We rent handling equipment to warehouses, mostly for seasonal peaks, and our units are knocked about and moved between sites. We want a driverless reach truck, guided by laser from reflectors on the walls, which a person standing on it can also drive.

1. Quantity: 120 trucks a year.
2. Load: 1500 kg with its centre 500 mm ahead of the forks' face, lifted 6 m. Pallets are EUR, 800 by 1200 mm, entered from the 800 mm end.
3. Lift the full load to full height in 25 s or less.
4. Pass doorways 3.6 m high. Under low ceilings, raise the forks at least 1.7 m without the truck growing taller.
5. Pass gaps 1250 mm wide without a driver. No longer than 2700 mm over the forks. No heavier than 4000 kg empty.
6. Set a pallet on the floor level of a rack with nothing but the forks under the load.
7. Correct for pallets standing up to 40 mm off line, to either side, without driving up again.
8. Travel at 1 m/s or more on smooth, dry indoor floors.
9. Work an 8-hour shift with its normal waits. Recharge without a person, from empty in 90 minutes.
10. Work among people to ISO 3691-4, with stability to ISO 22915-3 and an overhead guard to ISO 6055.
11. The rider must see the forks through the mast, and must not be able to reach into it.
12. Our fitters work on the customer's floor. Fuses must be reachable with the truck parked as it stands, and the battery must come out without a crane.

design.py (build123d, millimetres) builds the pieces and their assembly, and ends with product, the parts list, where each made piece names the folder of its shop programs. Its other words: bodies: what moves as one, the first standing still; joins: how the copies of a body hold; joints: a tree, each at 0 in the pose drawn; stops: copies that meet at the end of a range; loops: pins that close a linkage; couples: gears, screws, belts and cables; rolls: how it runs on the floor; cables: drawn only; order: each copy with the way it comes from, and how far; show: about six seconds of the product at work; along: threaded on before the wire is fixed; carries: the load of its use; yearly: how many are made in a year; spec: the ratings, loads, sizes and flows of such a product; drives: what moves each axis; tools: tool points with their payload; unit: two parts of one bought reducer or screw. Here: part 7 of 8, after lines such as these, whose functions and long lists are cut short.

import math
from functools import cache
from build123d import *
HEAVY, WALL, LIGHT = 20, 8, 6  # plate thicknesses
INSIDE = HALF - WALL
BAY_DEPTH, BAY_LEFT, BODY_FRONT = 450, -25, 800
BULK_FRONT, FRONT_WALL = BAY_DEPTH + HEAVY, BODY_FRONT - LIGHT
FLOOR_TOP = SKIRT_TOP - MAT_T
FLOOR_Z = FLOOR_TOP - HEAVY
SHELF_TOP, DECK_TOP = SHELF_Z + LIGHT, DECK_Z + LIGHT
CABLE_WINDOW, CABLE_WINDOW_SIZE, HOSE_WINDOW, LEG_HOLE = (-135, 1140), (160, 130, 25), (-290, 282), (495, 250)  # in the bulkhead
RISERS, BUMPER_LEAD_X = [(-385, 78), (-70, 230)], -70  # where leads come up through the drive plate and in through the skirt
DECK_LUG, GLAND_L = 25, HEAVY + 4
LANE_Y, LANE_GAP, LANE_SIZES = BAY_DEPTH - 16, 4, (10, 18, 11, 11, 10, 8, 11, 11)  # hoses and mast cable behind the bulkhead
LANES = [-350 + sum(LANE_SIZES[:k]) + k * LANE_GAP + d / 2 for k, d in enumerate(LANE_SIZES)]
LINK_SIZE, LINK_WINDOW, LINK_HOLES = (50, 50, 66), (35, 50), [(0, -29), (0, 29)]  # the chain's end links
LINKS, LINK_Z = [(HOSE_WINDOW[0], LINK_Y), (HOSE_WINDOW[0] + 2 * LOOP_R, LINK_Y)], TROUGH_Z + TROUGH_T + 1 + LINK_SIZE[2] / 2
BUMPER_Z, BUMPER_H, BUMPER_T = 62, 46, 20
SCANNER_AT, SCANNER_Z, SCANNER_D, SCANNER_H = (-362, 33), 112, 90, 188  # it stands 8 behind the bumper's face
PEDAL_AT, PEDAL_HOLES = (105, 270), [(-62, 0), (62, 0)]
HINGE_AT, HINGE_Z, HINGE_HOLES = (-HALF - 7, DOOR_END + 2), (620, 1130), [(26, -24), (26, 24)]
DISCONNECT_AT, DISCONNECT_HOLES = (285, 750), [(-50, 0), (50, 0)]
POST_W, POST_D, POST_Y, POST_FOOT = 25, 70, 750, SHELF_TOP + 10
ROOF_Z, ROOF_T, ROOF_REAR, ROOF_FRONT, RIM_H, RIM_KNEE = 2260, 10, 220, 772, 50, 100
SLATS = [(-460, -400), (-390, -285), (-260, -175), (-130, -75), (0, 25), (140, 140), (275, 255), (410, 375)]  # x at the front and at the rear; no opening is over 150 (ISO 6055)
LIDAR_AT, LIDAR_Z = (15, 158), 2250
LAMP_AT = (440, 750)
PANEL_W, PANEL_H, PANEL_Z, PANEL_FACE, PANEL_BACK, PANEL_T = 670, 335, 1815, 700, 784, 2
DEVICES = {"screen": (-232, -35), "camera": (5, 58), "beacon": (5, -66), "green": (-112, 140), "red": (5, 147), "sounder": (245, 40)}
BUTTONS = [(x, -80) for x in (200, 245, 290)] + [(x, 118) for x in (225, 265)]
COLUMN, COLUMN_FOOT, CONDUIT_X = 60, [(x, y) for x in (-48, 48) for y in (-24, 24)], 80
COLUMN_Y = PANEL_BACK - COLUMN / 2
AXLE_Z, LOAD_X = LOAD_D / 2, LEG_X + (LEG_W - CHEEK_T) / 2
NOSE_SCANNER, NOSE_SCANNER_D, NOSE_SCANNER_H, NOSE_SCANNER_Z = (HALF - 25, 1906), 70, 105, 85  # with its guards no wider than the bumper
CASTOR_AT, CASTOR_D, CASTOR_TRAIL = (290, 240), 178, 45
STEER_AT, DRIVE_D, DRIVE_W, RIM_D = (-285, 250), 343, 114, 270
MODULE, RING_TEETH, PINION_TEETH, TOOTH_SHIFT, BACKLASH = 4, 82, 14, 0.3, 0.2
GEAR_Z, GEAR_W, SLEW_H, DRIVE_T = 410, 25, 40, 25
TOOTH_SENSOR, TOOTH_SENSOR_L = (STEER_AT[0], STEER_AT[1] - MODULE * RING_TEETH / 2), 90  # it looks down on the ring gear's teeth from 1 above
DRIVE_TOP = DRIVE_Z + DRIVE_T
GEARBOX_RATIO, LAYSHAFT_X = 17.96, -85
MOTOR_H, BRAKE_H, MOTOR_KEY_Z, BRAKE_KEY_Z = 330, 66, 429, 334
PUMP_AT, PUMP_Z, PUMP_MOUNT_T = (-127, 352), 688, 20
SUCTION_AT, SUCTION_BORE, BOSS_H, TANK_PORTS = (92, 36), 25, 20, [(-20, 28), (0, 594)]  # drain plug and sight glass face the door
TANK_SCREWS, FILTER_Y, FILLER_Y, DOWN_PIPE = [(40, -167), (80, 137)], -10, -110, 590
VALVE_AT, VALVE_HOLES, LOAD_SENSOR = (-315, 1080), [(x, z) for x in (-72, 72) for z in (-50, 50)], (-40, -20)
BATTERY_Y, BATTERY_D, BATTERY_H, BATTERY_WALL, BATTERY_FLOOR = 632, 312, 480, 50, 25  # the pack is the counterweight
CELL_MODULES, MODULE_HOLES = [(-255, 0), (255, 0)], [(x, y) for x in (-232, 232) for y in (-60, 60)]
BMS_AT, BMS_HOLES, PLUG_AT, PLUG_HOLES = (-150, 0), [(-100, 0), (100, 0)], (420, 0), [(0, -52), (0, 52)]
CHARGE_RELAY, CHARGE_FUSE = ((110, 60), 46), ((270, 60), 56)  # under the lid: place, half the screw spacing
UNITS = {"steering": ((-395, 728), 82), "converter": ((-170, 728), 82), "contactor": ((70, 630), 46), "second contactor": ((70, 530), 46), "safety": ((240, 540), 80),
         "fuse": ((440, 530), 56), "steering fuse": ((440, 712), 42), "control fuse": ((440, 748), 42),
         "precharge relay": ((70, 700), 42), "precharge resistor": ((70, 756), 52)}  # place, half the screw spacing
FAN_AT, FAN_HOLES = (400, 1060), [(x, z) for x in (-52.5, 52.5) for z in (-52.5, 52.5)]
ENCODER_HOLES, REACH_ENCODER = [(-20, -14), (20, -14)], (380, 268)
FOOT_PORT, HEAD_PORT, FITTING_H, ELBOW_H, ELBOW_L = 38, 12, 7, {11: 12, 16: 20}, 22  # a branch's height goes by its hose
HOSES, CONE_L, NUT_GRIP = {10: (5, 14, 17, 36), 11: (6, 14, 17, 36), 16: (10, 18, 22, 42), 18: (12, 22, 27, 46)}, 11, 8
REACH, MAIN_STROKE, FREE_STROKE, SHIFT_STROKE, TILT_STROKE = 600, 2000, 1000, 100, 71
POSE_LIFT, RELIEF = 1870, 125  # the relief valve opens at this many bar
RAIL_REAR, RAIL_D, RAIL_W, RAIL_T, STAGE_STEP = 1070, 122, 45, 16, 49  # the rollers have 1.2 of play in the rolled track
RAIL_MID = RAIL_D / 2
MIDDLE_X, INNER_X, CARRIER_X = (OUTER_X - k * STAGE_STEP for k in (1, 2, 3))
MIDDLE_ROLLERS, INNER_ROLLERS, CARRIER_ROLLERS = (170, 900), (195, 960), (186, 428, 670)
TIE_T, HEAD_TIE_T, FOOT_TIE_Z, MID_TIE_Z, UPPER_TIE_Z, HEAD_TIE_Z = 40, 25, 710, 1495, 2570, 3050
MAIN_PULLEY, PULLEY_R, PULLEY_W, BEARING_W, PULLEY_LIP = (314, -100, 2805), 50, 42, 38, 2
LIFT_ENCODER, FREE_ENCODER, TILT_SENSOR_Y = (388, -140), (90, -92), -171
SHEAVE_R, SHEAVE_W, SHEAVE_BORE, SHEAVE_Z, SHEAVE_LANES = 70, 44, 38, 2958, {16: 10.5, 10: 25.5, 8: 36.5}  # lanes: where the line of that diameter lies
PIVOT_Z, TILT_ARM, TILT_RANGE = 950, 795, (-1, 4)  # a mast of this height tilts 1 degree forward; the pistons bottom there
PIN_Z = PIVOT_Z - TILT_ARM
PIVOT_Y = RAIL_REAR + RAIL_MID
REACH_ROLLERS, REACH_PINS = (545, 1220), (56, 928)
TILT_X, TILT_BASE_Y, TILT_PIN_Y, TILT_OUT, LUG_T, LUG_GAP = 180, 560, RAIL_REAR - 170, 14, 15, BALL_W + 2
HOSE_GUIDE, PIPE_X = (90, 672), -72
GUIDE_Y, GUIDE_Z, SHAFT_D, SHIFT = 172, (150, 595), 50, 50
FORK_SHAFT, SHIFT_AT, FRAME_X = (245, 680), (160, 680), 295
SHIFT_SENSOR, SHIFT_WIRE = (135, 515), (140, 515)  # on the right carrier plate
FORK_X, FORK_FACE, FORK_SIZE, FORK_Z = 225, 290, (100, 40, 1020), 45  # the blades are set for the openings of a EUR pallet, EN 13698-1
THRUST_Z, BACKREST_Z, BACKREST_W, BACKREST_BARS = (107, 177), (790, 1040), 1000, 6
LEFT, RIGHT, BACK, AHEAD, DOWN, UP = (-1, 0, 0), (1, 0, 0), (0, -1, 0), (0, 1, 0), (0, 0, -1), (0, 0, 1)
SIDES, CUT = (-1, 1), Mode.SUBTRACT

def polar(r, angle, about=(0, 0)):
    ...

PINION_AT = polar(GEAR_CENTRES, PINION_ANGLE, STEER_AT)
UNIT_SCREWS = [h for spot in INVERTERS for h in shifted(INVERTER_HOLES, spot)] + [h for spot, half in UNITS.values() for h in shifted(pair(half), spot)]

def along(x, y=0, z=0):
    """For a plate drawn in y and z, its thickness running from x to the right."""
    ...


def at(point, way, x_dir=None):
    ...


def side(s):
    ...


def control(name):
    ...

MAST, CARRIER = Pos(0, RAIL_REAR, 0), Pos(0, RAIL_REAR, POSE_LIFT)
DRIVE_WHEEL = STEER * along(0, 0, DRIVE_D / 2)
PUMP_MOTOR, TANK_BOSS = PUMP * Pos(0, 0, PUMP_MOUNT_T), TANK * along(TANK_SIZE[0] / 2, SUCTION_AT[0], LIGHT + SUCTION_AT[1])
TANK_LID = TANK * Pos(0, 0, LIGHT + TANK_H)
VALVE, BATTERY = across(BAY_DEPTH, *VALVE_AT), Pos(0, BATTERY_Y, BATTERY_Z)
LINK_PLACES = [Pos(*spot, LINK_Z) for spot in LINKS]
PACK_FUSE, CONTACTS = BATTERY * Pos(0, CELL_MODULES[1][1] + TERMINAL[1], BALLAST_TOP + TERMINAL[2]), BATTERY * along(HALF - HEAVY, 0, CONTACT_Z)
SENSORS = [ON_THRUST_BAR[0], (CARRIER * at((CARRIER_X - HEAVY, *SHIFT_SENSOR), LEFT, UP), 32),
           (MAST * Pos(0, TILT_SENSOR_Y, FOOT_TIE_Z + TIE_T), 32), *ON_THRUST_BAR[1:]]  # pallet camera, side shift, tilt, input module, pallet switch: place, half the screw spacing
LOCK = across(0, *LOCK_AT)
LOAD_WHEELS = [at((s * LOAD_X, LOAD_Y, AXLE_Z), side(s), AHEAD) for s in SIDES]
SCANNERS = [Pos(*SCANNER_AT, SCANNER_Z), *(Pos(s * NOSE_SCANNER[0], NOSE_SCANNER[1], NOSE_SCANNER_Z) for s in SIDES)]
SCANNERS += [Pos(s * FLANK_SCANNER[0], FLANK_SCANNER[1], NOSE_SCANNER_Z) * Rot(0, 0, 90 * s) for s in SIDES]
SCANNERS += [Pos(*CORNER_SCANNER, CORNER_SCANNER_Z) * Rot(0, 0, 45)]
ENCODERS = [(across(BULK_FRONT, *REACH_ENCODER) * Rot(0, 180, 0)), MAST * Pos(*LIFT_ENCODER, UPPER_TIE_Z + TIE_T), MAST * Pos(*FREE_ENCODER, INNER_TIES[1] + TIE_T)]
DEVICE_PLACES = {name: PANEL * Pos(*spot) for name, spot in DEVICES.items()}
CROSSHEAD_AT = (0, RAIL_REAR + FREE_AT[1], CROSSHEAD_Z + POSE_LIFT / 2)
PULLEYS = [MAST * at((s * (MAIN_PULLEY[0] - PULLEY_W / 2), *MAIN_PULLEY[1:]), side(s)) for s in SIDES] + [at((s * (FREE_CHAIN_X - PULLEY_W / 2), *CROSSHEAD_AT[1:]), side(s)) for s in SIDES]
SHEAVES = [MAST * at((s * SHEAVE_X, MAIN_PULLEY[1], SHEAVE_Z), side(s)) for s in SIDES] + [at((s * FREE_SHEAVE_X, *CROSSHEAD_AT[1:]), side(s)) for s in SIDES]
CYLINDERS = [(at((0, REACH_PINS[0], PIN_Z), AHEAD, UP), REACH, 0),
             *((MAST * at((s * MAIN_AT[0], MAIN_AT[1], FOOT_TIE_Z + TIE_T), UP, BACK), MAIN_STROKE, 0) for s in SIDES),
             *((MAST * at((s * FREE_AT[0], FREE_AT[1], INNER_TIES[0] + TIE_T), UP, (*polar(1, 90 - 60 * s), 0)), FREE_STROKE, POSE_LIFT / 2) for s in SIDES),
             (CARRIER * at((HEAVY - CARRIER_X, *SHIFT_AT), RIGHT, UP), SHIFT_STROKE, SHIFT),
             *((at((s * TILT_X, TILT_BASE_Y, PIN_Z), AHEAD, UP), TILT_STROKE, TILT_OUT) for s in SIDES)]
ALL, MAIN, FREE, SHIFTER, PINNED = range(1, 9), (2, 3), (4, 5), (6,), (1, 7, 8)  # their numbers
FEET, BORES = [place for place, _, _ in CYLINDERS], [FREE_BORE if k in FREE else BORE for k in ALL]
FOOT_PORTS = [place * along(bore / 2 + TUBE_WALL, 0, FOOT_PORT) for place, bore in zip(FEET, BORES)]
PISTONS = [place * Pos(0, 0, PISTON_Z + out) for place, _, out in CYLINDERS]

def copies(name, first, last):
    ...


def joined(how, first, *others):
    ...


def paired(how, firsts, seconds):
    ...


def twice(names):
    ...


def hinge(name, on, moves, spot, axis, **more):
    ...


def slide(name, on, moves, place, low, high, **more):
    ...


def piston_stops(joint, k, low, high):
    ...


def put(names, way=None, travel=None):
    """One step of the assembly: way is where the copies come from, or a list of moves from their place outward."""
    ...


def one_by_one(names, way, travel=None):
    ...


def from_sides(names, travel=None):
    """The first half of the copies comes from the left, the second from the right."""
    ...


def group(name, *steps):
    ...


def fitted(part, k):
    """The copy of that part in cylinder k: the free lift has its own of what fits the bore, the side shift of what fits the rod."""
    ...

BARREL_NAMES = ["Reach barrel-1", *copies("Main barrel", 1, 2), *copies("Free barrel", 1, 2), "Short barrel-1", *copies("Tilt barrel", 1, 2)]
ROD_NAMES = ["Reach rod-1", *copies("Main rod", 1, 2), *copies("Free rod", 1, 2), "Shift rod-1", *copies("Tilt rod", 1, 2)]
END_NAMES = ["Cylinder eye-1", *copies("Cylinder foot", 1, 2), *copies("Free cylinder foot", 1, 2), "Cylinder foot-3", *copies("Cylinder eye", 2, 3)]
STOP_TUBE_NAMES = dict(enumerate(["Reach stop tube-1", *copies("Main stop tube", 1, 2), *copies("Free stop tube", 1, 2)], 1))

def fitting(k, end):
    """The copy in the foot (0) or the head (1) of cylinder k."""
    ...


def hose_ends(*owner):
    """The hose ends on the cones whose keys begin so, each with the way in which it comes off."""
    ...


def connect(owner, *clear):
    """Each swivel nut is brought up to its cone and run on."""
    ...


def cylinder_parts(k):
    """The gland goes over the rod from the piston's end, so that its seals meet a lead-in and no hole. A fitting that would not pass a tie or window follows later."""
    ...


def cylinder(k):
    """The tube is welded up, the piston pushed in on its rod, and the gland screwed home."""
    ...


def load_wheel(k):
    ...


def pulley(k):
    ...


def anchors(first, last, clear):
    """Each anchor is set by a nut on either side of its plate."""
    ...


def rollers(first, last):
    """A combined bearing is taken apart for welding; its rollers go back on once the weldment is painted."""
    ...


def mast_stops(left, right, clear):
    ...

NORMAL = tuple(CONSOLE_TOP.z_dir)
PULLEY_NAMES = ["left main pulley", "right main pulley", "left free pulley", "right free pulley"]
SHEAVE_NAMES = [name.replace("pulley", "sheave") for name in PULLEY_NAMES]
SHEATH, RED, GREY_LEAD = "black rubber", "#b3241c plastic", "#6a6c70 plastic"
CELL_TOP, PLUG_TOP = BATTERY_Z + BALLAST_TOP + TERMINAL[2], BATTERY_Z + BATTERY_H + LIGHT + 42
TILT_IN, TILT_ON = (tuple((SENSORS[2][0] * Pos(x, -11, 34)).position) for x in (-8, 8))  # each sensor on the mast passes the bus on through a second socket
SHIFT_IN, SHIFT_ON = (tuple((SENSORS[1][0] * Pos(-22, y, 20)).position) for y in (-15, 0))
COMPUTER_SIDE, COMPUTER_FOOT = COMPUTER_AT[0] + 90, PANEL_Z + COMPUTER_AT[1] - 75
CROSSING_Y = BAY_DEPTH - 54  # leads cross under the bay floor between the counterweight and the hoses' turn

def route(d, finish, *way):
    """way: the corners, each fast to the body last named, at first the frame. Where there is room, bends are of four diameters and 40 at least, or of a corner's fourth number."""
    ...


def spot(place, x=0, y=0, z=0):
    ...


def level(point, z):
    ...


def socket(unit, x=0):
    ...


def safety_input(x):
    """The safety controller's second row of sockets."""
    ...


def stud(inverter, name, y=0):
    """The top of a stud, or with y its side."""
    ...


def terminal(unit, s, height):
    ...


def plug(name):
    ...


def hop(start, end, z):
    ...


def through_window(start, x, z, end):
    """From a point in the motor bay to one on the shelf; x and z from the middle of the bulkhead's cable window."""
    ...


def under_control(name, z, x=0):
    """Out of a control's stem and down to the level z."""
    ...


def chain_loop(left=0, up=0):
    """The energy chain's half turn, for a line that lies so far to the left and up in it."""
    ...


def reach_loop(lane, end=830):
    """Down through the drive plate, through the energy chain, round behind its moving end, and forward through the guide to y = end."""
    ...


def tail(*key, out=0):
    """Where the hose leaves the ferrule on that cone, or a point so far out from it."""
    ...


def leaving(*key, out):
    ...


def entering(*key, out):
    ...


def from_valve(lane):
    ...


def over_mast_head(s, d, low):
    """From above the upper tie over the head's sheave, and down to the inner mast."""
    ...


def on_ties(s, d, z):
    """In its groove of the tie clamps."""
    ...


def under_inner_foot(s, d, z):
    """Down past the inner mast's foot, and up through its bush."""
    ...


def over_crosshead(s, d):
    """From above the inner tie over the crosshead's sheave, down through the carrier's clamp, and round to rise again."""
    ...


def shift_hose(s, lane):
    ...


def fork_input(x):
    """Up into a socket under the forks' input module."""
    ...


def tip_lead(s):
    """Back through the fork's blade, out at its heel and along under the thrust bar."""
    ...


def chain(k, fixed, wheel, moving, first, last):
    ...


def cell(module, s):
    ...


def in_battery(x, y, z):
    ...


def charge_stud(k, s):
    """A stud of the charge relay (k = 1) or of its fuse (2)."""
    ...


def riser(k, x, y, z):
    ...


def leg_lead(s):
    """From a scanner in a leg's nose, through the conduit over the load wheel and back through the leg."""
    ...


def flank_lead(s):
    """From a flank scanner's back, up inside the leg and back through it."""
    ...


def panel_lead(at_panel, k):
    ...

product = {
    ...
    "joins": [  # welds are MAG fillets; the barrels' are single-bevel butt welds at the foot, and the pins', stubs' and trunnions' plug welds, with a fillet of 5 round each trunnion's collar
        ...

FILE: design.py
        *joined("weld", "Battery end-1", *copies("Battery side", 1, 2)), *joined("weld", "Battery contact end-1", *copies("Battery side", 1, 2)),
        *joined("weld", "Roof grid-1", "Roof rim-1", "Roof bar-1", *copies("Guard post", 1, 2), *copies("Roof rib", 1, len(SLATS))),
        *joined("weld", "Roof rim-1", "Lidar bracket-1", *copies("Guard post", 1, 2)), *joined("weld", "Roof bar-1", *copies("Guard post", 1, 2)),
        *joined("weld", "Panel column-1", "Column foot-1", "Panel back-1"),
        *paired("weld", BARREL_NAMES, END_NAMES), *paired("weld", BARREL_NAMES, [fitted("Cylinder head", k) for k in ALL]),
        *joined("weld", "Carriage floor-1", *copies("Carriage side", 1, 2), "Carriage wall-1", *copies("Rod lug", 1, 2), *copies("Clevis lug", 1, 4)),
        *joined("weld", "Carriage wall-1", *copies("Carriage side", 1, 2)), *paired("weld", copies("Carriage side", 1, 2), copies("Pivot seat", 1, 2)), *joined("weld", "Support plate-1", "Hose guide-1", "Carriage bracket-1"),
        *paired("weld", twice(copies("Carriage side", 1, 2) + copies("Middle rail", 1, 2) + copies("Inner rail", 1, 2)) + 3 * ["Left carrier plate-1"] + 3 * ["Right carrier plate-1"], copies("Roller stub", 1, 18)),
        *joined("weld", "Mast foot-1", *copies("Outer rail", 1, 2), *copies("Clevis lug", 5, 8)),
        *(join for k in (1, 2) for join in (
            *joined("weld", f"Outer rail-{k}", "Foot tie-1", "Mast tie-1", "Upper mast tie-1", f"Trunnion-{k}", f"Mast gusset-{k}", f"Mast gusset-{k + 2}"),
            *joined("weld", f"Middle rail-{k}", "Middle foot-1", "Head tie-1", f"Rail end-{k}"), [f"Pulley cheek-{k}", f"Pulley pin-{k}", "weld"],
            *joined("weld", f"Inner rail-{k}", "Inner foot-1", *copies("Inner tie", 1, 2), f"Tie gusset-{k}", f"Rail end-{k + 2}"))),
        *joined("press", "Inner foot-1", *copies("Line bush", 1, 2)), *joined("press", "Inner tie-1", *copies("Line bush", 3, 4)),
        *joined("weld", "Foot tie-1", *copies("Mast gusset", 1, 2)), *joined("weld", "Upper mast tie-1", *copies("Mast gusset", 3, 4), *copies("Hose guard", 1, 2)), *paired("weld", copies("Mast gusset", 3, 4), copies("Hose guard", 1, 2)),
        *joined("weld", "Inner foot-1", *copies("Tie gusset", 1, 2)), *joined("weld", "Head tie-1", "Head beam-1", *copies("Rod cap", 1, 2), *copies("Pulley cheek", 1, 2)),
        *joined("weld", "Left carrier plate-1", *copies("Carrier tie", 1, 2), "Chain lug-1", "Clamp bar-1"), *joined("weld", "Right carrier plate-1", *copies("Carrier tie", 1, 2), "Chain lug-2", "Clamp bar-2"),
        *joined("weld", "Thrust bar-1", *copies("Frame plate", 1, 2)), *joined("weld", "Backrest bar-1", *copies("Backrest post", 1, 2), "Backrest hoop-1", *copies("Backrest rod", 1, 6)),
        *joined("weld", "Backrest hoop-1", *copies("Backrest rod", 1, 6)), *paired("weld", copies("Frame plate", 1, 2), copies("Backrest post", 1, 2)),
        *paired("glue", copies("Load tyre", 1, 2), copies("Load hub", 1, 2)), ["Drive tyre-1", "Drive rim-1", "glue"],  # a wheel maker casts the treads on the shop's hubs, over a bonding coat
        *paired("press", twice(copies("Load hub", 1, 2)), copies("Wheel bearing outer", 1, 4)), *paired("press", copies("Chain pulley", 1, 4), copies("Pulley bearing outer", 1, 4)),
        *paired("press", copies("Roller stub", 1, 18), copies("Track roller", 1, 18)), *paired("press", copies("Pivot block", 1, 2), copies("Pivot bush", 1, 2)), *paired("press", twice(copies("Frame plate", 1, 2)), copies("Shift bush", 1, 4)),
        *paired("press", copies("Cylinder eye", 1, 3), copies("Eye bearing", 1, 3)), *paired("press", ROD_NAMES[:5], list(STOP_TUBE_NAMES.values())),
        ["Floor mat-1", "Bay floor-1", "glue"], ["Back pad-1", "Right wall-1", "glue"],
    ],
    "joints": [
        hinge("steering", "frame", "steer", (*STEER_AT, GEAR_Z + GEAR_W + SLEW_H / 2), UP, range=[-102, 80]),  # either way it turns about the middle of the load axle
        hinge("steering pinion", "frame", "pinion", (*PINION_AT, DRIVE_TOP), UP),
        hinge("drive wheel", "steer", "drive wheel", DRIVE_WHEEL.position, LEFT),
        hinge("layshaft", "steer", "layshaft", (STEER_AT[0] + LAYSHAFT_X, STEER_AT[1], 330), UP),
        hinge("traction rotor", "frame", "rotor", (*STEER_AT, DRIVE_TOP + MOTOR_H / 2), UP),
        hinge("castor swivel", "frame", "castor", (*CASTOR_AT, FLOOR_Z - 50), UP),
        hinge("castor wheels", "castor", "castor wheels", (CASTOR_AT[0], CASTOR_AT[1] - CASTOR_TRAIL, CASTOR_D / 2), LEFT),
        *(hinge(f"{hand} load wheel", "frame", f"{hand} load wheel", place.position, LEFT) for hand, place in zip(("left", "right"), LOAD_WHEELS)),
        slide("reach", "frame", "carriage", at((0, sum(REACH_ROLLERS) / 2, AXLE_Z), AHEAD), 0, REACH),
        hinge("reach barrel", "frame", "reach barrel", FEET[0].position, RIGHT),
        slide("reach rod", "reach barrel", "reach rod", PISTONS[0], 0, REACH),
        hinge("tilt", "carriage", "outer mast", (0, PIVOT_Y, PIVOT_Z), RIGHT, range=list(TILT_RANGE)),
        *(hinge(f"{hand} tilt barrel", "carriage", f"{hand} tilt barrel", place.position, RIGHT) for hand, (place, _, _) in zip(("left", "right"), CYLINDERS[6:])),
        *(slide(f"{hand} tilt rod", f"{hand} tilt barrel", f"{hand} tilt rod", place, -TILT_OUT, TILT_STROKE - TILT_OUT) for hand, place in zip(("left", "right"), PISTONS[6:])),
        slide("main lift", "outer mast", "middle mast", MAST * Pos(0, RAIL_MID, sum(MIDDLE_ROLLERS) / 2), 0, MAIN_STROKE),
        slide("inner stage", "middle mast", "inner mast", MAST * Pos(0, RAIL_MID, sum(INNER_ROLLERS) / 2), 0, MAIN_STROKE),
        slide("carrier", "inner mast", "carrier", CARRIER * Pos(0, RAIL_MID, CARRIER_ROLLERS[1]), -POSE_LIFT, 2 * FREE_STROKE - POSE_LIFT),
        slide("free lift", "inner mast", "crosshead", Pos(*CROSSHEAD_AT), -POSE_LIFT / 2, FREE_STROKE - POSE_LIFT / 2),
        slide("side shift", "carrier", "fork frame", CARRIER * along(0, GUIDE_Y, GUIDE_Z[1]), -SHIFT, SHIFT),
        *(hinge(name, on, name, (place * Pos(0, 0, PULLEY_W / 2)).position, RIGHT) for name, on, place in zip(PULLEY_NAMES, twice(["middle mast", "crosshead"]), PULLEYS)),
        *(hinge(name, on, name, (place * Pos(0, 0, SHEAVE_W / 2)).position, RIGHT) for name, on, place in zip(SHEAVE_NAMES, twice(["middle mast", "crosshead"]), SHEAVES)),

        hinge("hand wheel", "frame", "hand wheel", control("wheel").position, NORMAL, holds_by=["Hand wheel-1", "Hand wheel sensor-1"]),
        hinge("door", "frame", "door", (*HINGE_AT, sum(HINGE_Z) / 2), DOWN, range=[0, 175], after={"lock": 90}, holds_by="hand"),
        hinge("lock", "door", "lock", LOCK.position, AHEAD, range=[0, 90], holds_by=["Lock plug-1", "Door lock-1"]),
    ],
    "stops": [{"joint": "reach", "at": 0, "between": ["Carriage wall-1", "Reach buffer-1"]}, {"joint": "reach", "at": REACH, "between": ["Track roller-2", "Reach stop-1"]},
              *piston_stops("main lift", 2, 0, MAIN_STROKE), *piston_stops("free lift", 4, -POSE_LIFT / 2, FREE_STROKE - POSE_LIFT / 2),
              *piston_stops("side shift", 6, -SHIFT, SHIFT), {"joint": "door", "at": 0, "between": ["Door-1", "Door buffer-1"]}],
    "loops": [{"between": [f"{hand} tilt rod", "outer mast"], "at": [s * TILT_X, TILT_PIN_Y, PIN_Z], "axis": list(RIGHT)} for hand, s in zip(("left", "right"), SIDES)]
    + [{"between": ["reach rod", "carriage"], "at": [0, REACH_PINS[1], PIN_Z], "axis": list(RIGHT)}],
    "couples": [
        {"follows": "steering pinion", "drive": "steering", "ratio": -RING_TEETH / PINION_TEETH, "between": ["Steering pinion-1", "Ring gear-1"]},
        {"follows": "layshaft", "drive": "drive wheel", "ratio": -GEARBOX_RATIO / 3.2, "between": ["Gearbox layshaft-1", "Gearbox output-1"], "unit": True},
        {"follows": "traction rotor", "drive": "layshaft", "ratio": -3.2, "between": ["Gearbox input-1", "Gearbox layshaft-1"], "unit": True},
        {"follows": "inner stage", "drive": "main lift", "ratio": 1, "cable": True},  # two leaf chains, which only pull: weight lowers the stage
        {"follows": "carrier", "drive": "free lift", "ratio": 2, "cable": True},  # two more
    ],
    "rolls": {"along": list(AHEAD), "wheels": [["drive wheel", "Drive tyre-1"], ["castor wheels", "Castor wheels-1"], ["left load wheel", "Load tyre-1"], ["right load wheel", "Load tyre-2"]],
              "driven_by": "drive wheel"},
    # One pump drives all cylinders. Ratings are at 120 bar working and 125 bar relief; reach and shift by the rod's side, the weaker one.
    # Tilt, main lift and free lift each have two cylinders piped together: "by" names the left one and the rating is the pair's
    # Both lifts hang on one valve section, so the free lift (72 bar under full load) runs out before the main lift (105 bar) starts; they stand as two drives
    "drives": [
        {"joint": "drive wheel", "by": ["Traction motor-1", "Traction rotor-1"], "rated": 470, "peak": 1100, "speed": 400, "brake": True, "with": "steering"},
        {"joint": "steering", "by": ["Steering gearmotor-1", "Steering output shaft-1"], "rated": 800, "peak": 1140, "speed": 30},
        {"joint": "reach rod", "by": ["Reach barrel-1", "Reach rod-1"], "rated": 8400, "peak": 8800, "speed": 130, "brake": True},
        {"joint": "left tilt rod", "by": ["Tilt barrel-1", "Tilt rod-1"], "rated": 47000, "peak": 49000, "speed": 28, "brake": True},
        {"joint": "main lift", "by": ["Main barrel-1", "Main rod-1"], "rated": 47000, "peak": 49000, "speed": 165, "brake": True},
        {"joint": "free lift", "by": ["Free barrel-1", "Free rod-1"], "rated": 57000, "peak": 59400, "speed": 137, "brake": True},
        {"joint": "side shift", "by": ["Short barrel-1", "Shift rod-1"], "rated": 15000, "peak": 15700, "speed": 50, "brake": True},
    ],
    "tools": [{"on": "Fork-2", "at": [FORK_X, RAIL_REAR + FORK_FACE + 500, POSE_LIFT + FORK_Z + FORK_SIZE[1]], "payload_kg": 750},
              {"on": "Fork-1", "at": [-FORK_X, RAIL_REAR + FORK_FACE + 500, POSE_LIFT + FORK_Z + FORK_SIZE[1]], "payload_kg": 750}],
    "carries": [{"on": copies("Fork", 1, 2), "newtons": 14700}],
    # "watts" is the mean of a shift with its waits; working without a pause draws about 2.4 kW, and lifting the rated load about 10
    "spec": {"grams": 2900000, "volts": 48, "watts": 1200, "run_hours": 8,
             "flows": [{"of": "hydraulic oil", "bar": RELIEF, "in": list(spot(FOOT_PORTS[k], z=FITTING_H)), "out": list(spot(PISTONS[k], z=-10)), "bore": 6} for k in (3, 5)]},
    # 48 V rail, 400 A: two cell modules with the pack fuse between them -> management unit -> plug -> disconnect switch -> fuse -> two main contactors in series, in 70 mm2 leads. On it:
    #   traction inverter, 450 A -> three phase leads to the traction motor; its input <- encoder lead
    #   pump inverter, 450 A -> three phase leads to the pump motor; its input <- the motor's encoder lead
    #   steering controller, 45 A, behind its own 50 A fuse -> motor cable; its inputs <- the gearmotor's absolute encoder and the hand wheel's sensor
    # Precharge, 5 A: the 15 A fuse -> precharge relay -> 10 ohm -> the rail behind both contactors. It fills the drives' 33 mF to 97 % in 1.2 s; the contactors shut only when
    #   both inverters report that over CAN, onto 80 A at most. The relay then opens, and it stays open during a stop.
    # Charging, 200 A, in 70 mm2 leads: the plate's + -> 250 A fuse -> charge relay -> cells; its - -> management unit, which shuts the relay only while the plate's pilot contact meets a charger.
    # 24 V rail, 16 A: the converter, fed through the 15 A fuse ahead of the contactor. On it the fan, the navigation computer (left conduit), the lamps and the safety controller.
    #   safety controller, two channels each <- stop button, bumper, pedal, six scanners, load sensor, and the second channels of the speed and steering encoders, by which it
    #   picks the scanners' fields; the ring gear's tooth sensor, against which it checks the steering encoder;
    #   -> each contactor's coil, the precharge relay, the brake and the valve board's supply, so a stop cuts all drives and drops the brake.
    #   It also stops the lift over 1650 kg, the lowering when the pressure shows a slack chain, and, with the mast in, a load wider than 790 at 310 over the floor (on the legs).
    #   It holds travel to 0.3 m/s while the mast is out or the main lift is raised, by both channels of the reach and lift encoders, and stops the truck if it goes faster.
    #   It bars forward tilt while the forks are below 500, and holds them there on the way down until the mast is upright.
    #   valve driver board, 3 A -> one loom to the eight solenoids of the valve block
    #   CAN with 24 V: inverters, steering controller, valve board, battery, handle, levers, gauge, reach encoder, computer (right conduit), and the mast cable to
    #   the tilt sensor, both lift encoders, the shift sensor, the pallet camera and the forks' input module
    #   input module <- pallet switch and both fork tip sensors, which look out through a carried pallet's openings; a beam or a full slot ahead of them stops the reach
    #   navigation computer <- lidar and aerial (through the column), screen, obstacle camera, buttons; -> beacon, signal lamps, sounder
    "cables": [
        # lift chains LH1044, 67 kN each against 9.7 at work, drawn round
        *(chain(k, "outer mast", "middle mast", "inner mast", k, k + 2) for k in (0, 1)),
        *(chain(k, "inner mast", "crosshead", "carrier", k + 2, k + 4) for k in (2, 3)),
        # the encoders' draw wires
        route(1, "steel", "carrier", spot(CARRIER, CARRIER_X - HEAVY, *SHIFT_WIRE), "fork frame", spot(CARRIER, FRAME_X, *SHIFT_WIRE)),
        route(1, "steel", spot(ENCODERS[0], z=88), "carriage", (REACH_ENCODER[0], 972, REACH_ENCODER[1])),
        route(1, "steel", "outer mast", spot(ENCODERS[1], z=88), "middle mast", level(spot(ENCODERS[1]), HEAD_TIE_Z)),
        route(1, "steel", "inner mast", spot(ENCODERS[2], z=88), "crosshead", (FREE_ENCODER[0], CROSSHEAD_AT[1] - 28, CROSSHEAD_AT[2])),
        route(56, "black plastic", spot(LINK_PLACES[0], y=LINK_SIZE[1] / 2), *chain_loop(), spot(LINK_PLACES[1], y=LINK_SIZE[1] / 2)),
        # oil: suction, pressure, return, reach, tilt, lift, side shift. Each pressure hose is an assembly of its own, with a swivel nut at both ends.
        route(SUCTION_BORE + 10, SHEATH, spot(TANK_BOSS, z=BOSS_H + FITTING_H), spot(TANK_BOSS, z=80), spot(PUMP_MOTOR, -105, 10, -85), spot(PUMP_MOTOR, -54, 0, -85)),
        route(18, SHEATH, *leaving("pump", out=58), spot(PUMP_MOTOR, -35, -162, 92), spot(PUMP_MOTOR, -35, -98, 352), *entering("inlet", out=54)),
        route(18, SHEATH, spot(VALVE, -10, 15, 78), spot(VALVE, -10, 15, 160), spot(TANK_LID, 75, FILTER_Y - 75, 36), spot(TANK_LID, 22, FILTER_Y - 22, 36)),
        route(11, SHEATH, *from_valve(6), (LANES[6], LANE_Y, 760), (LANES[6], LANE_Y, 350), (PIPE_X - 20, LANE_Y - 40, 230), *entering(1, 0, 0, out=35)),
        route(11, SHEATH, *from_valve(7), (LANES[7], LANE_Y, 760), (LANES[7], LANE_Y, 375), (PIPE_X, 380, 270), (PIPE_X, 380, PIN_Z), *entering(1, 1, 0, out=60)),
        route(11, SHEATH, *from_valve(2), *reach_loop(2, 800), (320, 800, 200), "right tilt barrel", *entering(8, 0, 1, out=82)),
        route(11, SHEATH, *from_valve(3), *reach_loop(3, 712), (280, 712, LINK_Z), "right tilt barrel", *entering(8, 1, 1, out=42)),
        *(route(11, SHEATH, "right tilt barrel", *leaving(8, end, 0, out=20), level(tail(8, end, 0, out=70), 203), "left tilt barrel", level(tail(7, end, 0, out=70), 203), *entering(7, end, 0, out=20)) for end in (0, 1)),
        route(18, SHEATH, *from_valve(1), *reach_loop(1), (HOSE_GUIDE[0], 865, 410), "outer mast", *entering("manifold", 2, out=70)),
        *(route(16, SHEATH, "outer mast", *leaving("manifold", n, out=60), *entering(k, 0, 1, out=55)) for n, k in enumerate(MAIN)),
        *(route(16, SHEATH, "outer mast", *leaving(k, 0, 0, out=50), (s * 380, 872, 1120), (on_ties(s, 16, 0)[0], 872, 1280), on_ties(s, 16, 1400),
                *over_mast_head(s, 16, 740), *entering(k + 2, 0, 0, out=50)) for s, k in zip(SIDES, MAIN)),
        shift_hose(-1, 0), shift_hose(1, 4),
        # inside the battery
        route(14, SHEATH, spot(CONTACTS, -27, 0, -6), spot(CONTACTS, -27, 12, -38), spot(CONTACTS, -95, 120, -38), in_battery(BMS_AT[0] + 200, -80, -55), in_battery(BMS_AT[0] + 90, -25, -55)),
        route(14, RED, spot(CONTACTS, 27, 0, -6), spot(CONTACTS, 27, 12, -38), spot(CONTACTS, 60, 132, -38), charge_stud(2, 1)),
        route(14, RED, charge_stud(2, -1), charge_stud(1, 1)),
        route(14, RED, charge_stud(1, -1), in_battery(CHARGE_RELAY[0][0], -45, -90), cell(1, 1)),
        route(5, GREY_LEAD, spot(CONTACTS, 0, 20, -6), spot(CONTACTS, 0, 20, -22), spot(CONTACTS, 100, 150, -22), in_battery(BMS_AT[0] + 150, 100, -30), in_battery(BMS_AT[0] + 90, 55, -30)),
        route(5, GREY_LEAD, in_battery(BMS_AT[0] + 90, 45, -40), in_battery(CHARGE_RELAY[0][0] - CHARGE_RELAY[1] + 10, 45, -40)),
        route(14, SHEATH, cell(0, -1), level(cell(0, -1), CELL_TOP + 64), in_battery(BMS_AT[0] - 160, 0, -40), in_battery(BMS_AT[0] - 90, 0, -40)),
        route(14, SHEATH, in_battery(BMS_AT[0] + 90, 16, -50), in_battery(PLUG_AT[0] - 10, 16, -50), in_battery(PLUG_AT[0] - 10, 16, LIGHT)),
        route(14, RED, cell(1, 1), level(cell(1, 1), CELL_TOP + 35), in_battery(PLUG_AT[0], -18, -40), in_battery(PLUG_AT[0], -18, LIGHT)),
        route(6, GREY_LEAD, in_battery(BMS_AT[0] + 90, -4, -25), in_battery(PLUG_AT[0] + 16, -4, -25), in_battery(PLUG_AT[0] + 16, -4, LIGHT)),
        *(route(6, GREY_LEAD, *hop((x, BATTERY_Y + 40, CELL_TOP - 14), in_battery(BMS_AT[0] + x / 8, 53, -80), CELL_TOP + 5)) for x, _ in CELL_MODULES),
        # 48 V
        route(14, RED, (PLUG_AT[0] - 20, BATTERY_Y + 20, PLUG_TOP), (PLUG_AT[0] - 20, BATTERY_Y + 20, 1100), (DISCONNECT_AT[0] + 10, DISCONNECT_AT[1], 1180), (DISCONNECT_AT[0] + 10, DISCONNECT_AT[1], DECK_TOP)),
        route(14, RED, *hop((DISCONNECT_AT[0] - 10, DISCONNECT_AT[1], DECK_TOP), terminal("fuse", 1, 32), 1040)),
        route(14, RED, *hop(terminal("fuse", -1, 32), terminal("second contactor", 1, 95), 1085)),
        route(14, RED, *hop(terminal("second contactor", -1, 95), terminal("contactor", 1, 95), 1060)),
        route(14, RED, *hop(terminal("contactor", -1, 95), stud(1, "B+"), 1060)),
        route(14, SHEATH, (PLUG_AT[0] - 20, BATTERY_Y - 20, PLUG_TOP), (PLUG_AT[0] - 20, BATTERY_Y - 20, 1080), (0, 675, 1080), level(stud(1, "B-"), 1080), stud(1, "B-")),
        *(route(14, colour, stud(1, pole, 9 * s), stud(1, pole, 52 * s), stud(0, pole, 52 * s), stud(0, pole, 9 * s)) for colour, pole, s in ((RED, "B+", -1), (SHEATH, "B-", 1))),
        route(7, RED, *hop(terminal("contactor", -1, 95), terminal("steering fuse", 1, 24), 1040)),
        route(7, RED, *hop(terminal("steering fuse", -1, 24), socket("steering", 60), 1035)),
        route(7, SHEATH, *hop(stud(0, "B-"), socket("steering", 20), 1020)),
        route(5, RED, *hop(terminal("fuse", -1, 32), terminal("control fuse", 1, 24), 975)),
        route(5, RED, *hop(terminal("control fuse", -1, 24), socket("converter", 60), 995)),
        route(5, SHEATH, *hop(stud(1, "B-"), socket("converter", 45), 1015)),
        route(5, RED, *hop(terminal("control fuse", -1, 24), terminal("precharge relay", 1, 45), 985)),
        route(5, RED, *hop(terminal("precharge relay", -1, 45), terminal("precharge resistor", 1, 26), 980)),
        route(5, RED, *hop(terminal("precharge resistor", -1, 26), terminal("contactor", -1, 95), 1028)),
        route(5, SHEATH, *hop(safety_input(60), (*UNITS["precharge relay"][0], SHELF_TOP + 45), 1066)),
        *(route(12, SHEATH, *through_window((STEER_AT[0] - 12 + 22 * k, STEER_AT[1] - 108, DRIVE_TOP + 240), -60, 45 - 14 * k, stud(0, phase))) for k, phase in enumerate("UVW")),
        *(route(14, SHEATH, *through_window((PUMP_AT[0] + 24 * (k - 1), PUMP_AT[1] - 92, PUMP_Z + PUMP_MOUNT_T + 255), 18 * k - 30, -45, stud(1, phase))) for k, phase in enumerate("UVW")),
        route(10, SHEATH, *through_window((PINION_AT[0], PINION_AT[1] - 42, DRIVE_TOP + 270), -38, 2, socket("steering", -55))),
        # encoders, brake and valves
        route(6, GREY_LEAD, *through_window((*PINION_AT, DRIVE_TOP + 300), -26, -10, socket("steering", -20))),
        route(6, GREY_LEAD, *through_window((*STEER_AT, DRIVE_TOP + MOTOR_H + BRAKE_H + 34), -62, -8, socket("traction", 0))),
        route(6, SHEATH, *through_window((STEER_AT[0] + 55, STEER_AT[1] - 10, DRIVE_TOP + MOTOR_H + BRAKE_H), -62, -20, safety_input(-60))),
        route(6, GREY_LEAD, *through_window((STEER_AT[0] + 15, STEER_AT[1], DRIVE_TOP + MOTOR_H + BRAKE_H + 34), -20, 14, safety_input(-45))),
        route(6, GREY_LEAD, *through_window((PINION_AT[0] + 15, PINION_AT[1], DRIVE_TOP + 300), 30, -8, safety_input(-30))),
        route(5, GREY_LEAD, *through_window((*TOOTH_SENSOR, GEAR_Z + GEAR_W + 1 + TOOTH_SENSOR_L), -44, 28, safety_input(-15))),
        route(5, GREY_LEAD, spot(VALVE, *LOAD_SENSOR, 123), *through_window(spot(VALVE, *LOAD_SENSOR, 165), -10, 36, safety_input(30))),
        route(6, GREY_LEAD, *through_window((PUMP_AT[0] + 45, PUMP_AT[1] - 25, PUMP_Z + PUMP_MOUNT_T + 335), 28, -50, socket("pump", 20))),
        route(10, GREY_LEAD, spot(VALVE, 60, 30, 50), spot(VALVE, 130, 30, 70), (CABLE_WINDOW[0], BAY_DEPTH - 50, 1118), (CABLE_WINDOW[0], 540, 1118), level(plug("valves"), 1118), plug("valves")),
        # 24 V and CAN on the shelf
        route(7, SHEATH, *hop(socket("converter", 25), socket("safety", -64), 1098)),
        route(4, SHEATH, socket("converter", 10), level(socket("converter", 10), 1050), (200, 772, 1000), (FAN_AT[0] - 110, FRONT_WALL - 12, FAN_AT[1]), (FAN_AT[0] - 60, FRONT_WALL - 12, FAN_AT[1])),
        route(5, SHEATH, *hop(socket("safety", -56), (UNITS["contactor"][0][0], UNITS["contactor"][0][1] - 25, SHELF_TOP + 95), 1030)),
        route(5, SHEATH, *hop(safety_input(45), (UNITS["second contactor"][0][0], UNITS["second contactor"][0][1] - 25, SHELF_TOP + 95), 1042)),
        route(6, SHEATH, *hop(socket("safety", -48), plug("supply"), 1055)),
        route(5, GREY_LEAD, *hop(socket("safety", -40), plug("bus"), 1025)),
        route(5, GREY_LEAD, *hop(socket("safety", -32), socket("pump", 70), 1075)),
        route(5, GREY_LEAD, *hop(socket("pump", -70), socket("traction", 70), 1020)),
        route(5, GREY_LEAD, *hop(socket("traction", -90), socket("steering", -66), 1000)),
        route(6, GREY_LEAD, *hop(socket("safety", 64), (PLUG_AT[0] + 20, BATTERY_Y, PLUG_TOP), 1030)),
        # console
        route(6, GREY_LEAD, *under_control("stop", 1190), *through_window((0, 0, 0), 55, 50, socket("safety", 56))[2:]),
        route(4, GREY_LEAD, *under_control("wheel", 1196, 10), *through_window((0, 0, 0), -20, 56, socket("steering", 0))[2:]),
        route(5, GREY_LEAD, *under_control("gauge", 1198), *through_window((0, 0, 0), -35, 58, socket("traction", -40))[2:]),
        *(route(6, GREY_LEAD, *under_control(name, z), level(socket("safety", x), z), socket("safety", x)) for name, x, z in (("handle", 40, 1210), ("levers", 48, 1225))),
        route(4, SHEATH, *under_control("aerial", 1215), (CABLE_WINDOW[0], 380, 1198), (CABLE_WINDOW[0], 500, 1198), (7, COLUMN_Y, 1198), (7, COLUMN_Y, COMPUTER_FOOT + 40), (COMPUTER_SIDE, COLUMN_Y + 16, COMPUTER_FOOT + 40)),
        # under the floor
        route(7, GREY_LEAD, spot(SCANNERS[0], 0, 32, SCANNER_H), spot(SCANNERS[0], 0, 32, SCANNER_H + 60), riser(0, 5, -5, 440), *through_window(riser(0, 5, -5, 600), 20, 24, socket("safety", 32))[1:]),
        route(7, GREY_LEAD, *leg_lead(-1), (-LEG_HOLE[0], 140, 330), riser(0, -5, 5, 420), *through_window(riser(0, -5, 5, 600), 8, 15, socket("safety", 24))[1:]),
        route(7, GREY_LEAD, *leg_lead(1), (0, CROSSING_Y, LEG_HOLE[1] + 5), riser(1, 6, 6, 255), *through_window(riser(1, 6, 6, 600), 54, -24, socket("safety", -16))[1:]),
        route(7, GREY_LEAD, *flank_lead(-1), (-LEG_HOLE[0], 140, 318), riser(0, -6, -6, 410), *through_window(riser(0, -6, -6, 600), -4, 6, safety_input(0))[1:]),
        route(7, GREY_LEAD, *flank_lead(1), (0, CROSSING_Y, LEG_HOLE[1] - 5), riser(1, 0, 0, 245), *through_window(riser(1, 0, 0, 600), 42, -20, safety_input(15))[1:]),
        route(7, GREY_LEAD, *(spot(SCANNERS[5], 0, y, z) for y, z in ((NOSE_SCANNER_D / 2, NOSE_SCANNER_H - 16), (52, NOSE_SCANNER_H - 16), (52, 35))), (420, 45, 150), (80, 45, 150), (80, 45, 280),
              riser(1, 70, -0.6, 280), riser(1, 9.2, -0.6, 280), *through_window(riser(1, 9.2, -0.6, 600), 60, -32, socket("safety", -24))[1:]),
        route(6, GREY_LEAD, spot(ENCODERS[0], 0, 14), spot(ENCODERS[0], 0, 14, -62), (200, CROSSING_Y, 265), (-10, CROSSING_Y, 265), riser(1, -6, 6, 265), *through_window(riser(1, -6, 6, 600), 56, -10, socket("safety", -8))[1:]),
        route(5, GREY_LEAD, (*PEDAL_AT, FLOOR_TOP - GLAND_L), (*PEDAL_AT, 235), riser(1, 6, -6, 235), *through_window(riser(1, 6, -6, 600), 56, 2, socket("safety", 0))[1:]),
        route(5, GREY_LEAD, (BUMPER_LEAD_X, GLAND_L, BUMPER_Z + BUMPER_H / 2), (BUMPER_LEAD_X, 150, BUMPER_Z + BUMPER_H / 2), riser(1, -6, -6, 200), *through_window(riser(1, -6, -6, 600), 44, 10, socket("safety", 8))[1:]),
        # mast cable
        route(8, SHEATH, socket("safety", 16), level(socket("safety", 16), 1172), (CABLE_WINDOW[0] + 40, 500, 1172), (CABLE_WINDOW[0] + 40, 405, 1172), (-218, 420, 1080), (-218, LANE_Y + 8, 900),
              (LANES[5], LANE_Y + 8, 830), *reach_loop(5), (170, 845, 380), "outer mast", (TILT_IN[0], 830, 660), (TILT_IN[0], 830, 830), level(TILT_IN, 830), TILT_IN),
        route(8, SHEATH, "outer mast", TILT_ON, level(TILT_ON, 870), (280, 872, 1000), on_ties(1, 8, 1150), on_ties(1, 8, UPPER_TIE_Z + TIE_T + 30), spot(ENCODERS[1], -40, -18, 30)),
        route(8, SHEATH, "outer mast", spot(ENCODERS[1], -40, -18, 50), on_ties(1, 8, UPPER_TIE_Z + TIE_T + 50), *under_inner_foot(1, 8, 333),
              spot(ENCODERS[2], 77.5, -27, 35), spot(ENCODERS[2], 40, -15, 35)),
        route(8, SHEATH, "inner mast", spot(ENCODERS[2], 40, -15, 55), spot(ENCODERS[2], 77.5, -27, 55), *over_crosshead(1, 8), level(SHIFT_IN, POSE_LIFT + 420), SHIFT_IN),
        route(6, SHEATH, "carrier", SHIFT_ON, level(SHIFT_ON, POSE_LIFT + 440), spot(CARRIER, 188, 140, 380), spot(CARRIER, 188, 140, 230),
              "fork frame", spot(CARRIER, 150, 263, 195), spot(CARRIER, 0, 263, 195), spot(CARRIER, 0, 263, sum(THRUST_Z) / 2 + 28)),
        route(5, GREY_LEAD, "fork frame", spot(SENSORS[0][0], -38, 12, 17), spot(SENSORS[3][0], 22, 12, 17)),
        route(4, GREY_LEAD, "fork frame", spot(SENSORS[4][0], 0, 23, 14), spot(SENSORS[4][0], 0, 47, 14), *fork_input(12)),
        tip_lead(-1), tip_lead(1),
        # conduits, roof and panel
        route(18, SHEATH, socket("converter", -15), level(socket("converter", -15), 1130), (-CONDUIT_X, COLUMN_Y, 1200), (-CONDUIT_X, COLUMN_Y, COMPUTER_FOOT)),
        route(18, SHEATH, (UNITS["safety"][0][0], UNITS["safety"][0][1] + 25, SHELF_TOP + 95), (UNITS["safety"][0][0], UNITS["safety"][0][1] + 25, 1160), (CONDUIT_X, COLUMN_Y, 1160),
              (CONDUIT_X, COLUMN_Y, PANEL_Z + 30), (COMPUTER_SIDE, COLUMN_Y + 10, PANEL_Z + 30)),
        *(route(6, SHEATH, socket("converter", x), level(socket("converter", x), z), (s * (INSIDE - POST_W - 6), POST_Y + 10, z), (s * (INSIDE - POST_W - 6), POST_Y + 10, ROOF_Z - 40),
                (s * (LAMP_AT[0] + 13), LAMP_AT[1], ROOF_Z - 40)) for s, x, z in ((-1, -60, 1215), (1, -40, 1225))),
        route(7, SHEATH, (COMPUTER_SIDE, COLUMN_Y, COMPUTER_FOOT + 20), (-6, COLUMN_Y, COMPUTER_FOOT + 20), (-6, COLUMN_Y, 1170), (POST_W + 6 - INSIDE, POST_Y - 10, 1170), (POST_W + 6 - INSIDE, POST_Y - 10, ROOF_Z - RIM_H + 14),
              (20 - INSIDE, 600, ROOF_Z - RIM_H + 14), (20 - INSIDE, ROOF_REAR + 70, ROOF_Z - RIM_H + 14), (80 - INSIDE, ROOF_REAR + 20, ROOF_Z - RIM_H + 14), (-90, ROOF_REAR + 20, ROOF_Z - RIM_H + 14), (LIDAR_AT[0], ROOF_REAR + 80, ROOF_Z - RIM_H + 14),
              (*LIDAR_AT, ROOF_Z - RIM_H + 14), (*LIDAR_AT, LIDAR_Z)),
        route(5, GREY_LEAD, spot(DEVICE_PLACES["screen"], z=-16), spot(DEVICE_PLACES["screen"], z=-36)),
        route(4, GREY_LEAD, spot(DEVICE_PLACES["green"], z=-16), spot(DEVICE_PLACES["green"], z=-55), level(spot(DEVICE_PLACES["green"], z=-55), COMPUTER_FOOT + 150)),
        *(panel_lead(place, k) for k, place in enumerate([DEVICES["beacon"], *BUTTONS, DEVICES["sounder"], DEVICES["camera"], DEVICES["red"]])),
    ],
    "order": [  # each weldment is painted before anything is screwed to it; chains, hoses and leads go in with the parts they join
        put("Bulkhead-1"), put("Skirt-1", BACK), put("Partition-1", UP), put("Bay floor-1", UP), put("Scanner shelf-1", UP), put("Corner shelf-1", DOWN), put(copies("Skirt lug", 1, 2), DOWN),
        put(copies("Leg angle", 1, 2), AHEAD), put(copies("Leg beam", 1, 2), AHEAD), *from_sides(copies("Flank guard", 1, 4)), put(copies("Leg channel", 1, 2), AHEAD),
        put(copies("Wheel arch", 1, 2), UP), put(copies("Wheel cheek", 1, 2), AHEAD), put(copies("Leg nose", 1, 2), AHEAD), put(copies("Leg hood", 1, 2), UP), put(copies("Leg conduit", 1, 2), AHEAD),
        put(copies("Scanner guard", 1, 4), AHEAD), put("Chain trough-1", AHEAD), put("Trough bracket-1", UP), put("Battery tray-1", UP),
        put("Left wall-1", LEFT), put("Right wall-1", RIGHT), put("Drive plate-1", UP), put("Electronics shelf-1", UP), put("Front wall-1", AHEAD), put(copies("Deck lug", 1, 2), UP),
        put(copies("Riser grommet", 1, 2), UP), put(copies("Leg grommet", 1, 2), [(0, -40, 0), (0, 0, -300)]), put("Window trim-1", BACK), put("Shelf trim-1", UP),
        *load_wheel(1), *load_wheel(2),
        put(copies("Roller track", 1, 2), RIGHT), put(copies("Track screw", 1, 6), [(0, 0, 40), (1200, 0, 0)]), put("Energy chain link-1", AHEAD), put(copies("Link screw", 1, 2), [(30, 0, 0), (0, 600, 0)]),
        put("Draw-wire encoder-1", AHEAD), put(copies("Draw-wire screw", 1, 2), BACK), put("Counterweight-1", DOWN), put(copies("Counterweight screw", 1, 3), UP),
        put(["Castor mount-1", "Castor fork-1", "Castor wheels-1"], DOWN), put(["Castor screw-1", "Castor screw-3"], [(0, 0, -45), (0, 130, 0), (0, 0, -300)]), put(["Castor screw-2", "Castor screw-4"], DOWN),
        put("Safety scanner-1", BACK), put(copies("Scanner screw", 1, 2), DOWN), put(copies("Nose scanner", 1, 2), AHEAD), *from_sides(copies("Flank scanner", 1, 2)), put("Corner scanner-1", (*polar(1, -45), 0)), put(copies("Scanner screw", 3, 12), DOWN),
        group("drive unit", put(["Gearbox case-1", "Gearbox input-1", "Gearbox layshaft-1", "Gearbox output-1"]), group("drive wheel", put("Drive rim-1"), put("Drive tyre-1", RIGHT)),
              put("@drive wheel", RIGHT), put(copies("Wheel bolt", 1, 5), RIGHT), put("Ring gear-1", UP), put(["Slewing inner ring-1", "Slewing outer ring-1"], UP), put(copies("Ring gear screw", 1, 8), UP)),
        put("@drive unit", DOWN), put(copies("Slewing screw", 1, 8), UP), put("Ring gear sensor-1", UP), put("Sensor nut-1", UP),
        group("tank", put("Tank shell-1"), put("Tank base-1", DOWN), put("Tank lid-1", UP), put("Suction boss-1", RIGHT), put(copies("Tank boss", 1, 2), BACK),
              put(["Drain plug-1", "Sight glass-1"], BACK), put("Return filter-1", UP), put(copies("Filter screw", 1, 2), UP), put("Filler cap-1", UP)),
        put("@tank", [(0, 0, 30), (40, -8, 0), (0, 0, 1000)]), put(copies("Tank screw", 1, 2), UP), *one_by_one(copies("Hose clamp", 1, 2), BACK), put(copies("Clamp washer", 1, 2), BACK), put(copies("Clamp screw", 1, 2), BACK),
        put("Suction fitting-1", [(30, 0, 0), (0, 0, 900)]),
        group("pump unit", put("Pump motor-1"), put(copies("Pump mount", 1, 4), DOWN), put("Pump bracket-1", DOWN), put(copies("Pump motor screw", 1, 4), DOWN), put("Gear pump-1", DOWN), put(copies("Pump screw", 1, 2), DOWN)),
        put("@pump unit", UP), put(copies("Bracket screw", 1, 4), BACK), *connect(["pump"], (0, -400, 0)),
        group("steering motor", put(["Steering gearmotor-1", "Steering output shaft-1"]), put("Steering pinion-1", DOWN),
              put("Pinion washer-1", DOWN), put("Pinion screw-1", DOWN)),
        put("@steering motor", UP), put(copies("Gearmotor screw", 1, 4), UP),
        group("traction motor", put(["Traction motor-1", "Traction rotor-1"]), put(["Motor key-1", "Brake key-1"], RIGHT)),
        put("@traction motor", UP), put(copies("Motor screw", 1, 4), UP), put(["Traction brake-1", "Brake disc-1"], UP), put(copies("Brake screw", 1, 3), UP), put("Traction encoder-1", UP), put(copies("Encoder screw", 1, 2), UP),
        put("Valve block-1", UP), put(copies("Valve screw", 1, 4), BACK), put("Load sensor-1", BACK),
        put(list(hose_ends("valve")), [(0, 0, -NUT_GRIP - 4), (0, -600, 0)]), *connect(["inlet"], (0, -500, 0)),
        put(["Steering controller-1", "Converter-1", "Steering fuse-1", "Control fuse-1", *copies("Inverter", 1, 2), *copies("Main contactor", 1, 2), "Main fuse-1", "Safety controller-1",
             "Precharge relay-1", "Precharge resistor-1"], UP),
        put(copies("Unit screw", 1, len(UNIT_SCREWS)), UP), put(copies("Board spacer", 1, 4), UP), put("Valve driver board-1", UP), put(copies("Board screw", 1, 4), UP),
        *one_by_one(["Cooling fan-1", "Fan guard-1", copies("Fan screw", 1, 4)], [(0, -110, 0), (0, 0, 400)]), put("Deck beam-1", UP), put(copies("Beam screw", 1, 4), AHEAD),
        put("Hatch cover-1", AHEAD), put(copies("Hatch screw", 1, 6), AHEAD), put("Fuse cover-1", RIGHT), put(copies("Fuse cover screw", 1, 4), RIGHT),
        put(copies("Reach buffer", 1, 2), AHEAD),
        cylinder(1), put("@cylinder 1", AHEAD), *one_by_one(["Clevis pin-5", "Pin screw-5"], [(60, 0, 0), (0, 0, -300)]),
        put(fitting(1, 0), [(0, 0, 20), (80, 0, 0), (0, 0, -300)]), *connect([1, 0], (-20, 0, 0), (0, 0, -300)), *connect([1, 1], (0, 0, -300)),
        group("mast",
              put("Mast foot-1"), put(copies("Clevis lug", 5, 8), UP), put(copies("Outer rail", 1, 2), UP), *from_sides(copies("Trunnion", 1, 2)), put(["Foot tie-1", "Mast tie-1", "Upper mast tie-1"], BACK),
              put(copies("Mast gusset", 1, 4), BACK), put(copies("Hose guard", 1, 2), BACK),
              cylinder(2), cylinder(3), put(["@cylinder 2", "@cylinder 3"], UP), put(copies("Lift foot screw", 1, 2), [(0, 0, -70), (0, -300, 0)]), put(copies("Burst valve", 1, 2), BACK),
              group("manifold", put("Lift manifold-1"), *from_sides(copies("Hose fitting", 1, 2)), put("Supply fitting-1", DOWN)), put("@manifold", BACK), put(copies("Manifold screw", 1, 2), BACK),
              group("middle mast", put("Middle foot-1"), put(copies("Middle rail", 1, 2), AHEAD), put("Head tie-1", BACK), put("Head beam-1", UP), put(copies("Rod cap", 1, 2), UP), put(copies("Pulley cheek", 1, 2), BACK),
                    put("Pulley pin-1", RIGHT), put("Pulley pin-2", LEFT), put(copies("Rail end", 1, 2), DOWN), *from_sides(copies("Roller stub", 5, 8)), *rollers(5, 8)),
              put("@middle mast", UP), put(copies("Main rod screw", 1, 2), UP),
              group("inner mast", put("Inner foot-1"), put(copies("Inner rail", 1, 2), AHEAD), put(copies("Inner tie", 1, 2), BACK), put(copies("Tie gusset", 1, 2), BACK),
                    put(copies("Rail end", 3, 4), DOWN), *from_sides(copies("Roller stub", 9, 12)), *rollers(9, 12), put(copies("Line bush", 1, 4), [(0, 0, 60), (0, -300, 0)]), *anchors(3, 6, (0, -300, 0)),
                    *(step for k in (4, 5) for step in (*cylinder_parts(k), put(f"@tube {k}", [(0, 0, 1100), (0, -300, 0)]), put(f"Lift foot screw-{k - 1}", DOWN),
                                                        put(fitting(k, 0), FOOT_PORTS[k - 1].z_axis.direction, 60),
                                                        put(f"@ram {k}", [(0, 0, 260), (0, -300, 0)]), *connect([k], (300 * SIDES[k - 4], 0, 0)))),
                    put("Draw-wire encoder-3", BACK), put(copies("Lift encoder screw", 3, 4), [(0, 0, -60), (0, -300, 0)])),
              put("@inner mast", UP), *mast_stops(1, 2, (0, 300, 0)),
              group("carrier", put("Left carrier plate-1"), put(copies("Carrier tie", 1, 2), RIGHT), put("Right carrier plate-1", RIGHT), put(copies("Chain lug", 1, 2), BACK), put(copies("Clamp bar", 1, 2), BACK),
                    *from_sides(copies("Roller stub", 13, 18)), *rollers(13, 18), *anchors(7, 8, (0, -300, 0)),
                    cylinder(6), put("@cylinder 6", UP), put("Shift foot screw-1", LEFT), put("Shift sensor-1", AHEAD), put(copies("Sensor screw", 3, 4), [(-30, 0, 0), (0, 300, 0)]),
                    group("fork frame", put("Thrust bar-1"), *from_sides(copies("Frame plate", 1, 2)), put(copies("Backrest post", 1, 2), UP), put("Backrest bar-1", UP), put(copies("Backrest rod", 1, 6), UP), put("Backrest hoop-1", UP),
                          *from_sides(copies("Shift bush", 1, 4)), put(copies("Shift grease nipple", 1, 4), AHEAD), put(["Pallet camera-1", "Fork input module-1", "Pallet switch-1"], AHEAD),
                          put(copies("Sensor screw", 1, 2) + copies("Sensor screw", 7, 10), AHEAD)),
                    put("@fork frame", AHEAD), put(copies("Guide shaft", 1, 2), RIGHT), put(copies("Guide set screw", 1, 2), DOWN), put(copies("Guide set screw", 3, 4), AHEAD), put("Shift rod screw-1", RIGHT)),
              put("@carrier", UP), *mast_stops(3, 4, (0, -300, 0)),

              group("crosshead", put("Crosshead-1"), *from_sides(copies("Crosshead sheave", 1, 2)), pulley(3), pulley(4), *from_sides(["@pulley 3", "@pulley 4"]), *from_sides(copies("Pulley spacer", 1, 2)), *from_sides(copies("Rod block", 1, 2))),
              put("@crosshead", [(0, 0, 110), (0, -400, 0)]), put(copies("Crosshead screw", 1, 2), [(0, 0, 110), (0, -400, 0)]),
              *(step for k, s in zip((1, 2), SIDES) for step in (
                  pulley(k), *one_by_one([f"@pulley {k}", f"End washer-{k}", f"Pulley screw-{k}"], [(-50 * s, 0, 0), (0, -300, 0)]),
                  group(f"sheave {k}", put(f"Sheave pin-{k}"), put(f"Hose sheave-{k}", side(s))), put(f"@sheave {k}", BACK), put(f"Sheave screw-{k}", [(-75 * s, 0, 0), (0, -300, 0)]))),
              *anchors(1, 2, (0, -300, 0)), put("Draw-wire encoder-2", BACK), put(copies("Lift encoder screw", 1, 2), [(0, 0, -60), (0, -300, 0)]),
              *(step for owner in ([2], [3], ["manifold", 0], ["manifold", 1]) for step in connect(owner, (0, -300, 0))), *connect([6], (0, 0, 700)),
              *one_by_one([copies("Carrier clamp", 1, 2), copies("Carrier clamp washer", 1, 4), copies("Carrier clamp screw", 1, 4), copies("Line keeper", 1, 2), copies("Keeper screw", 1, 4)], BACK),
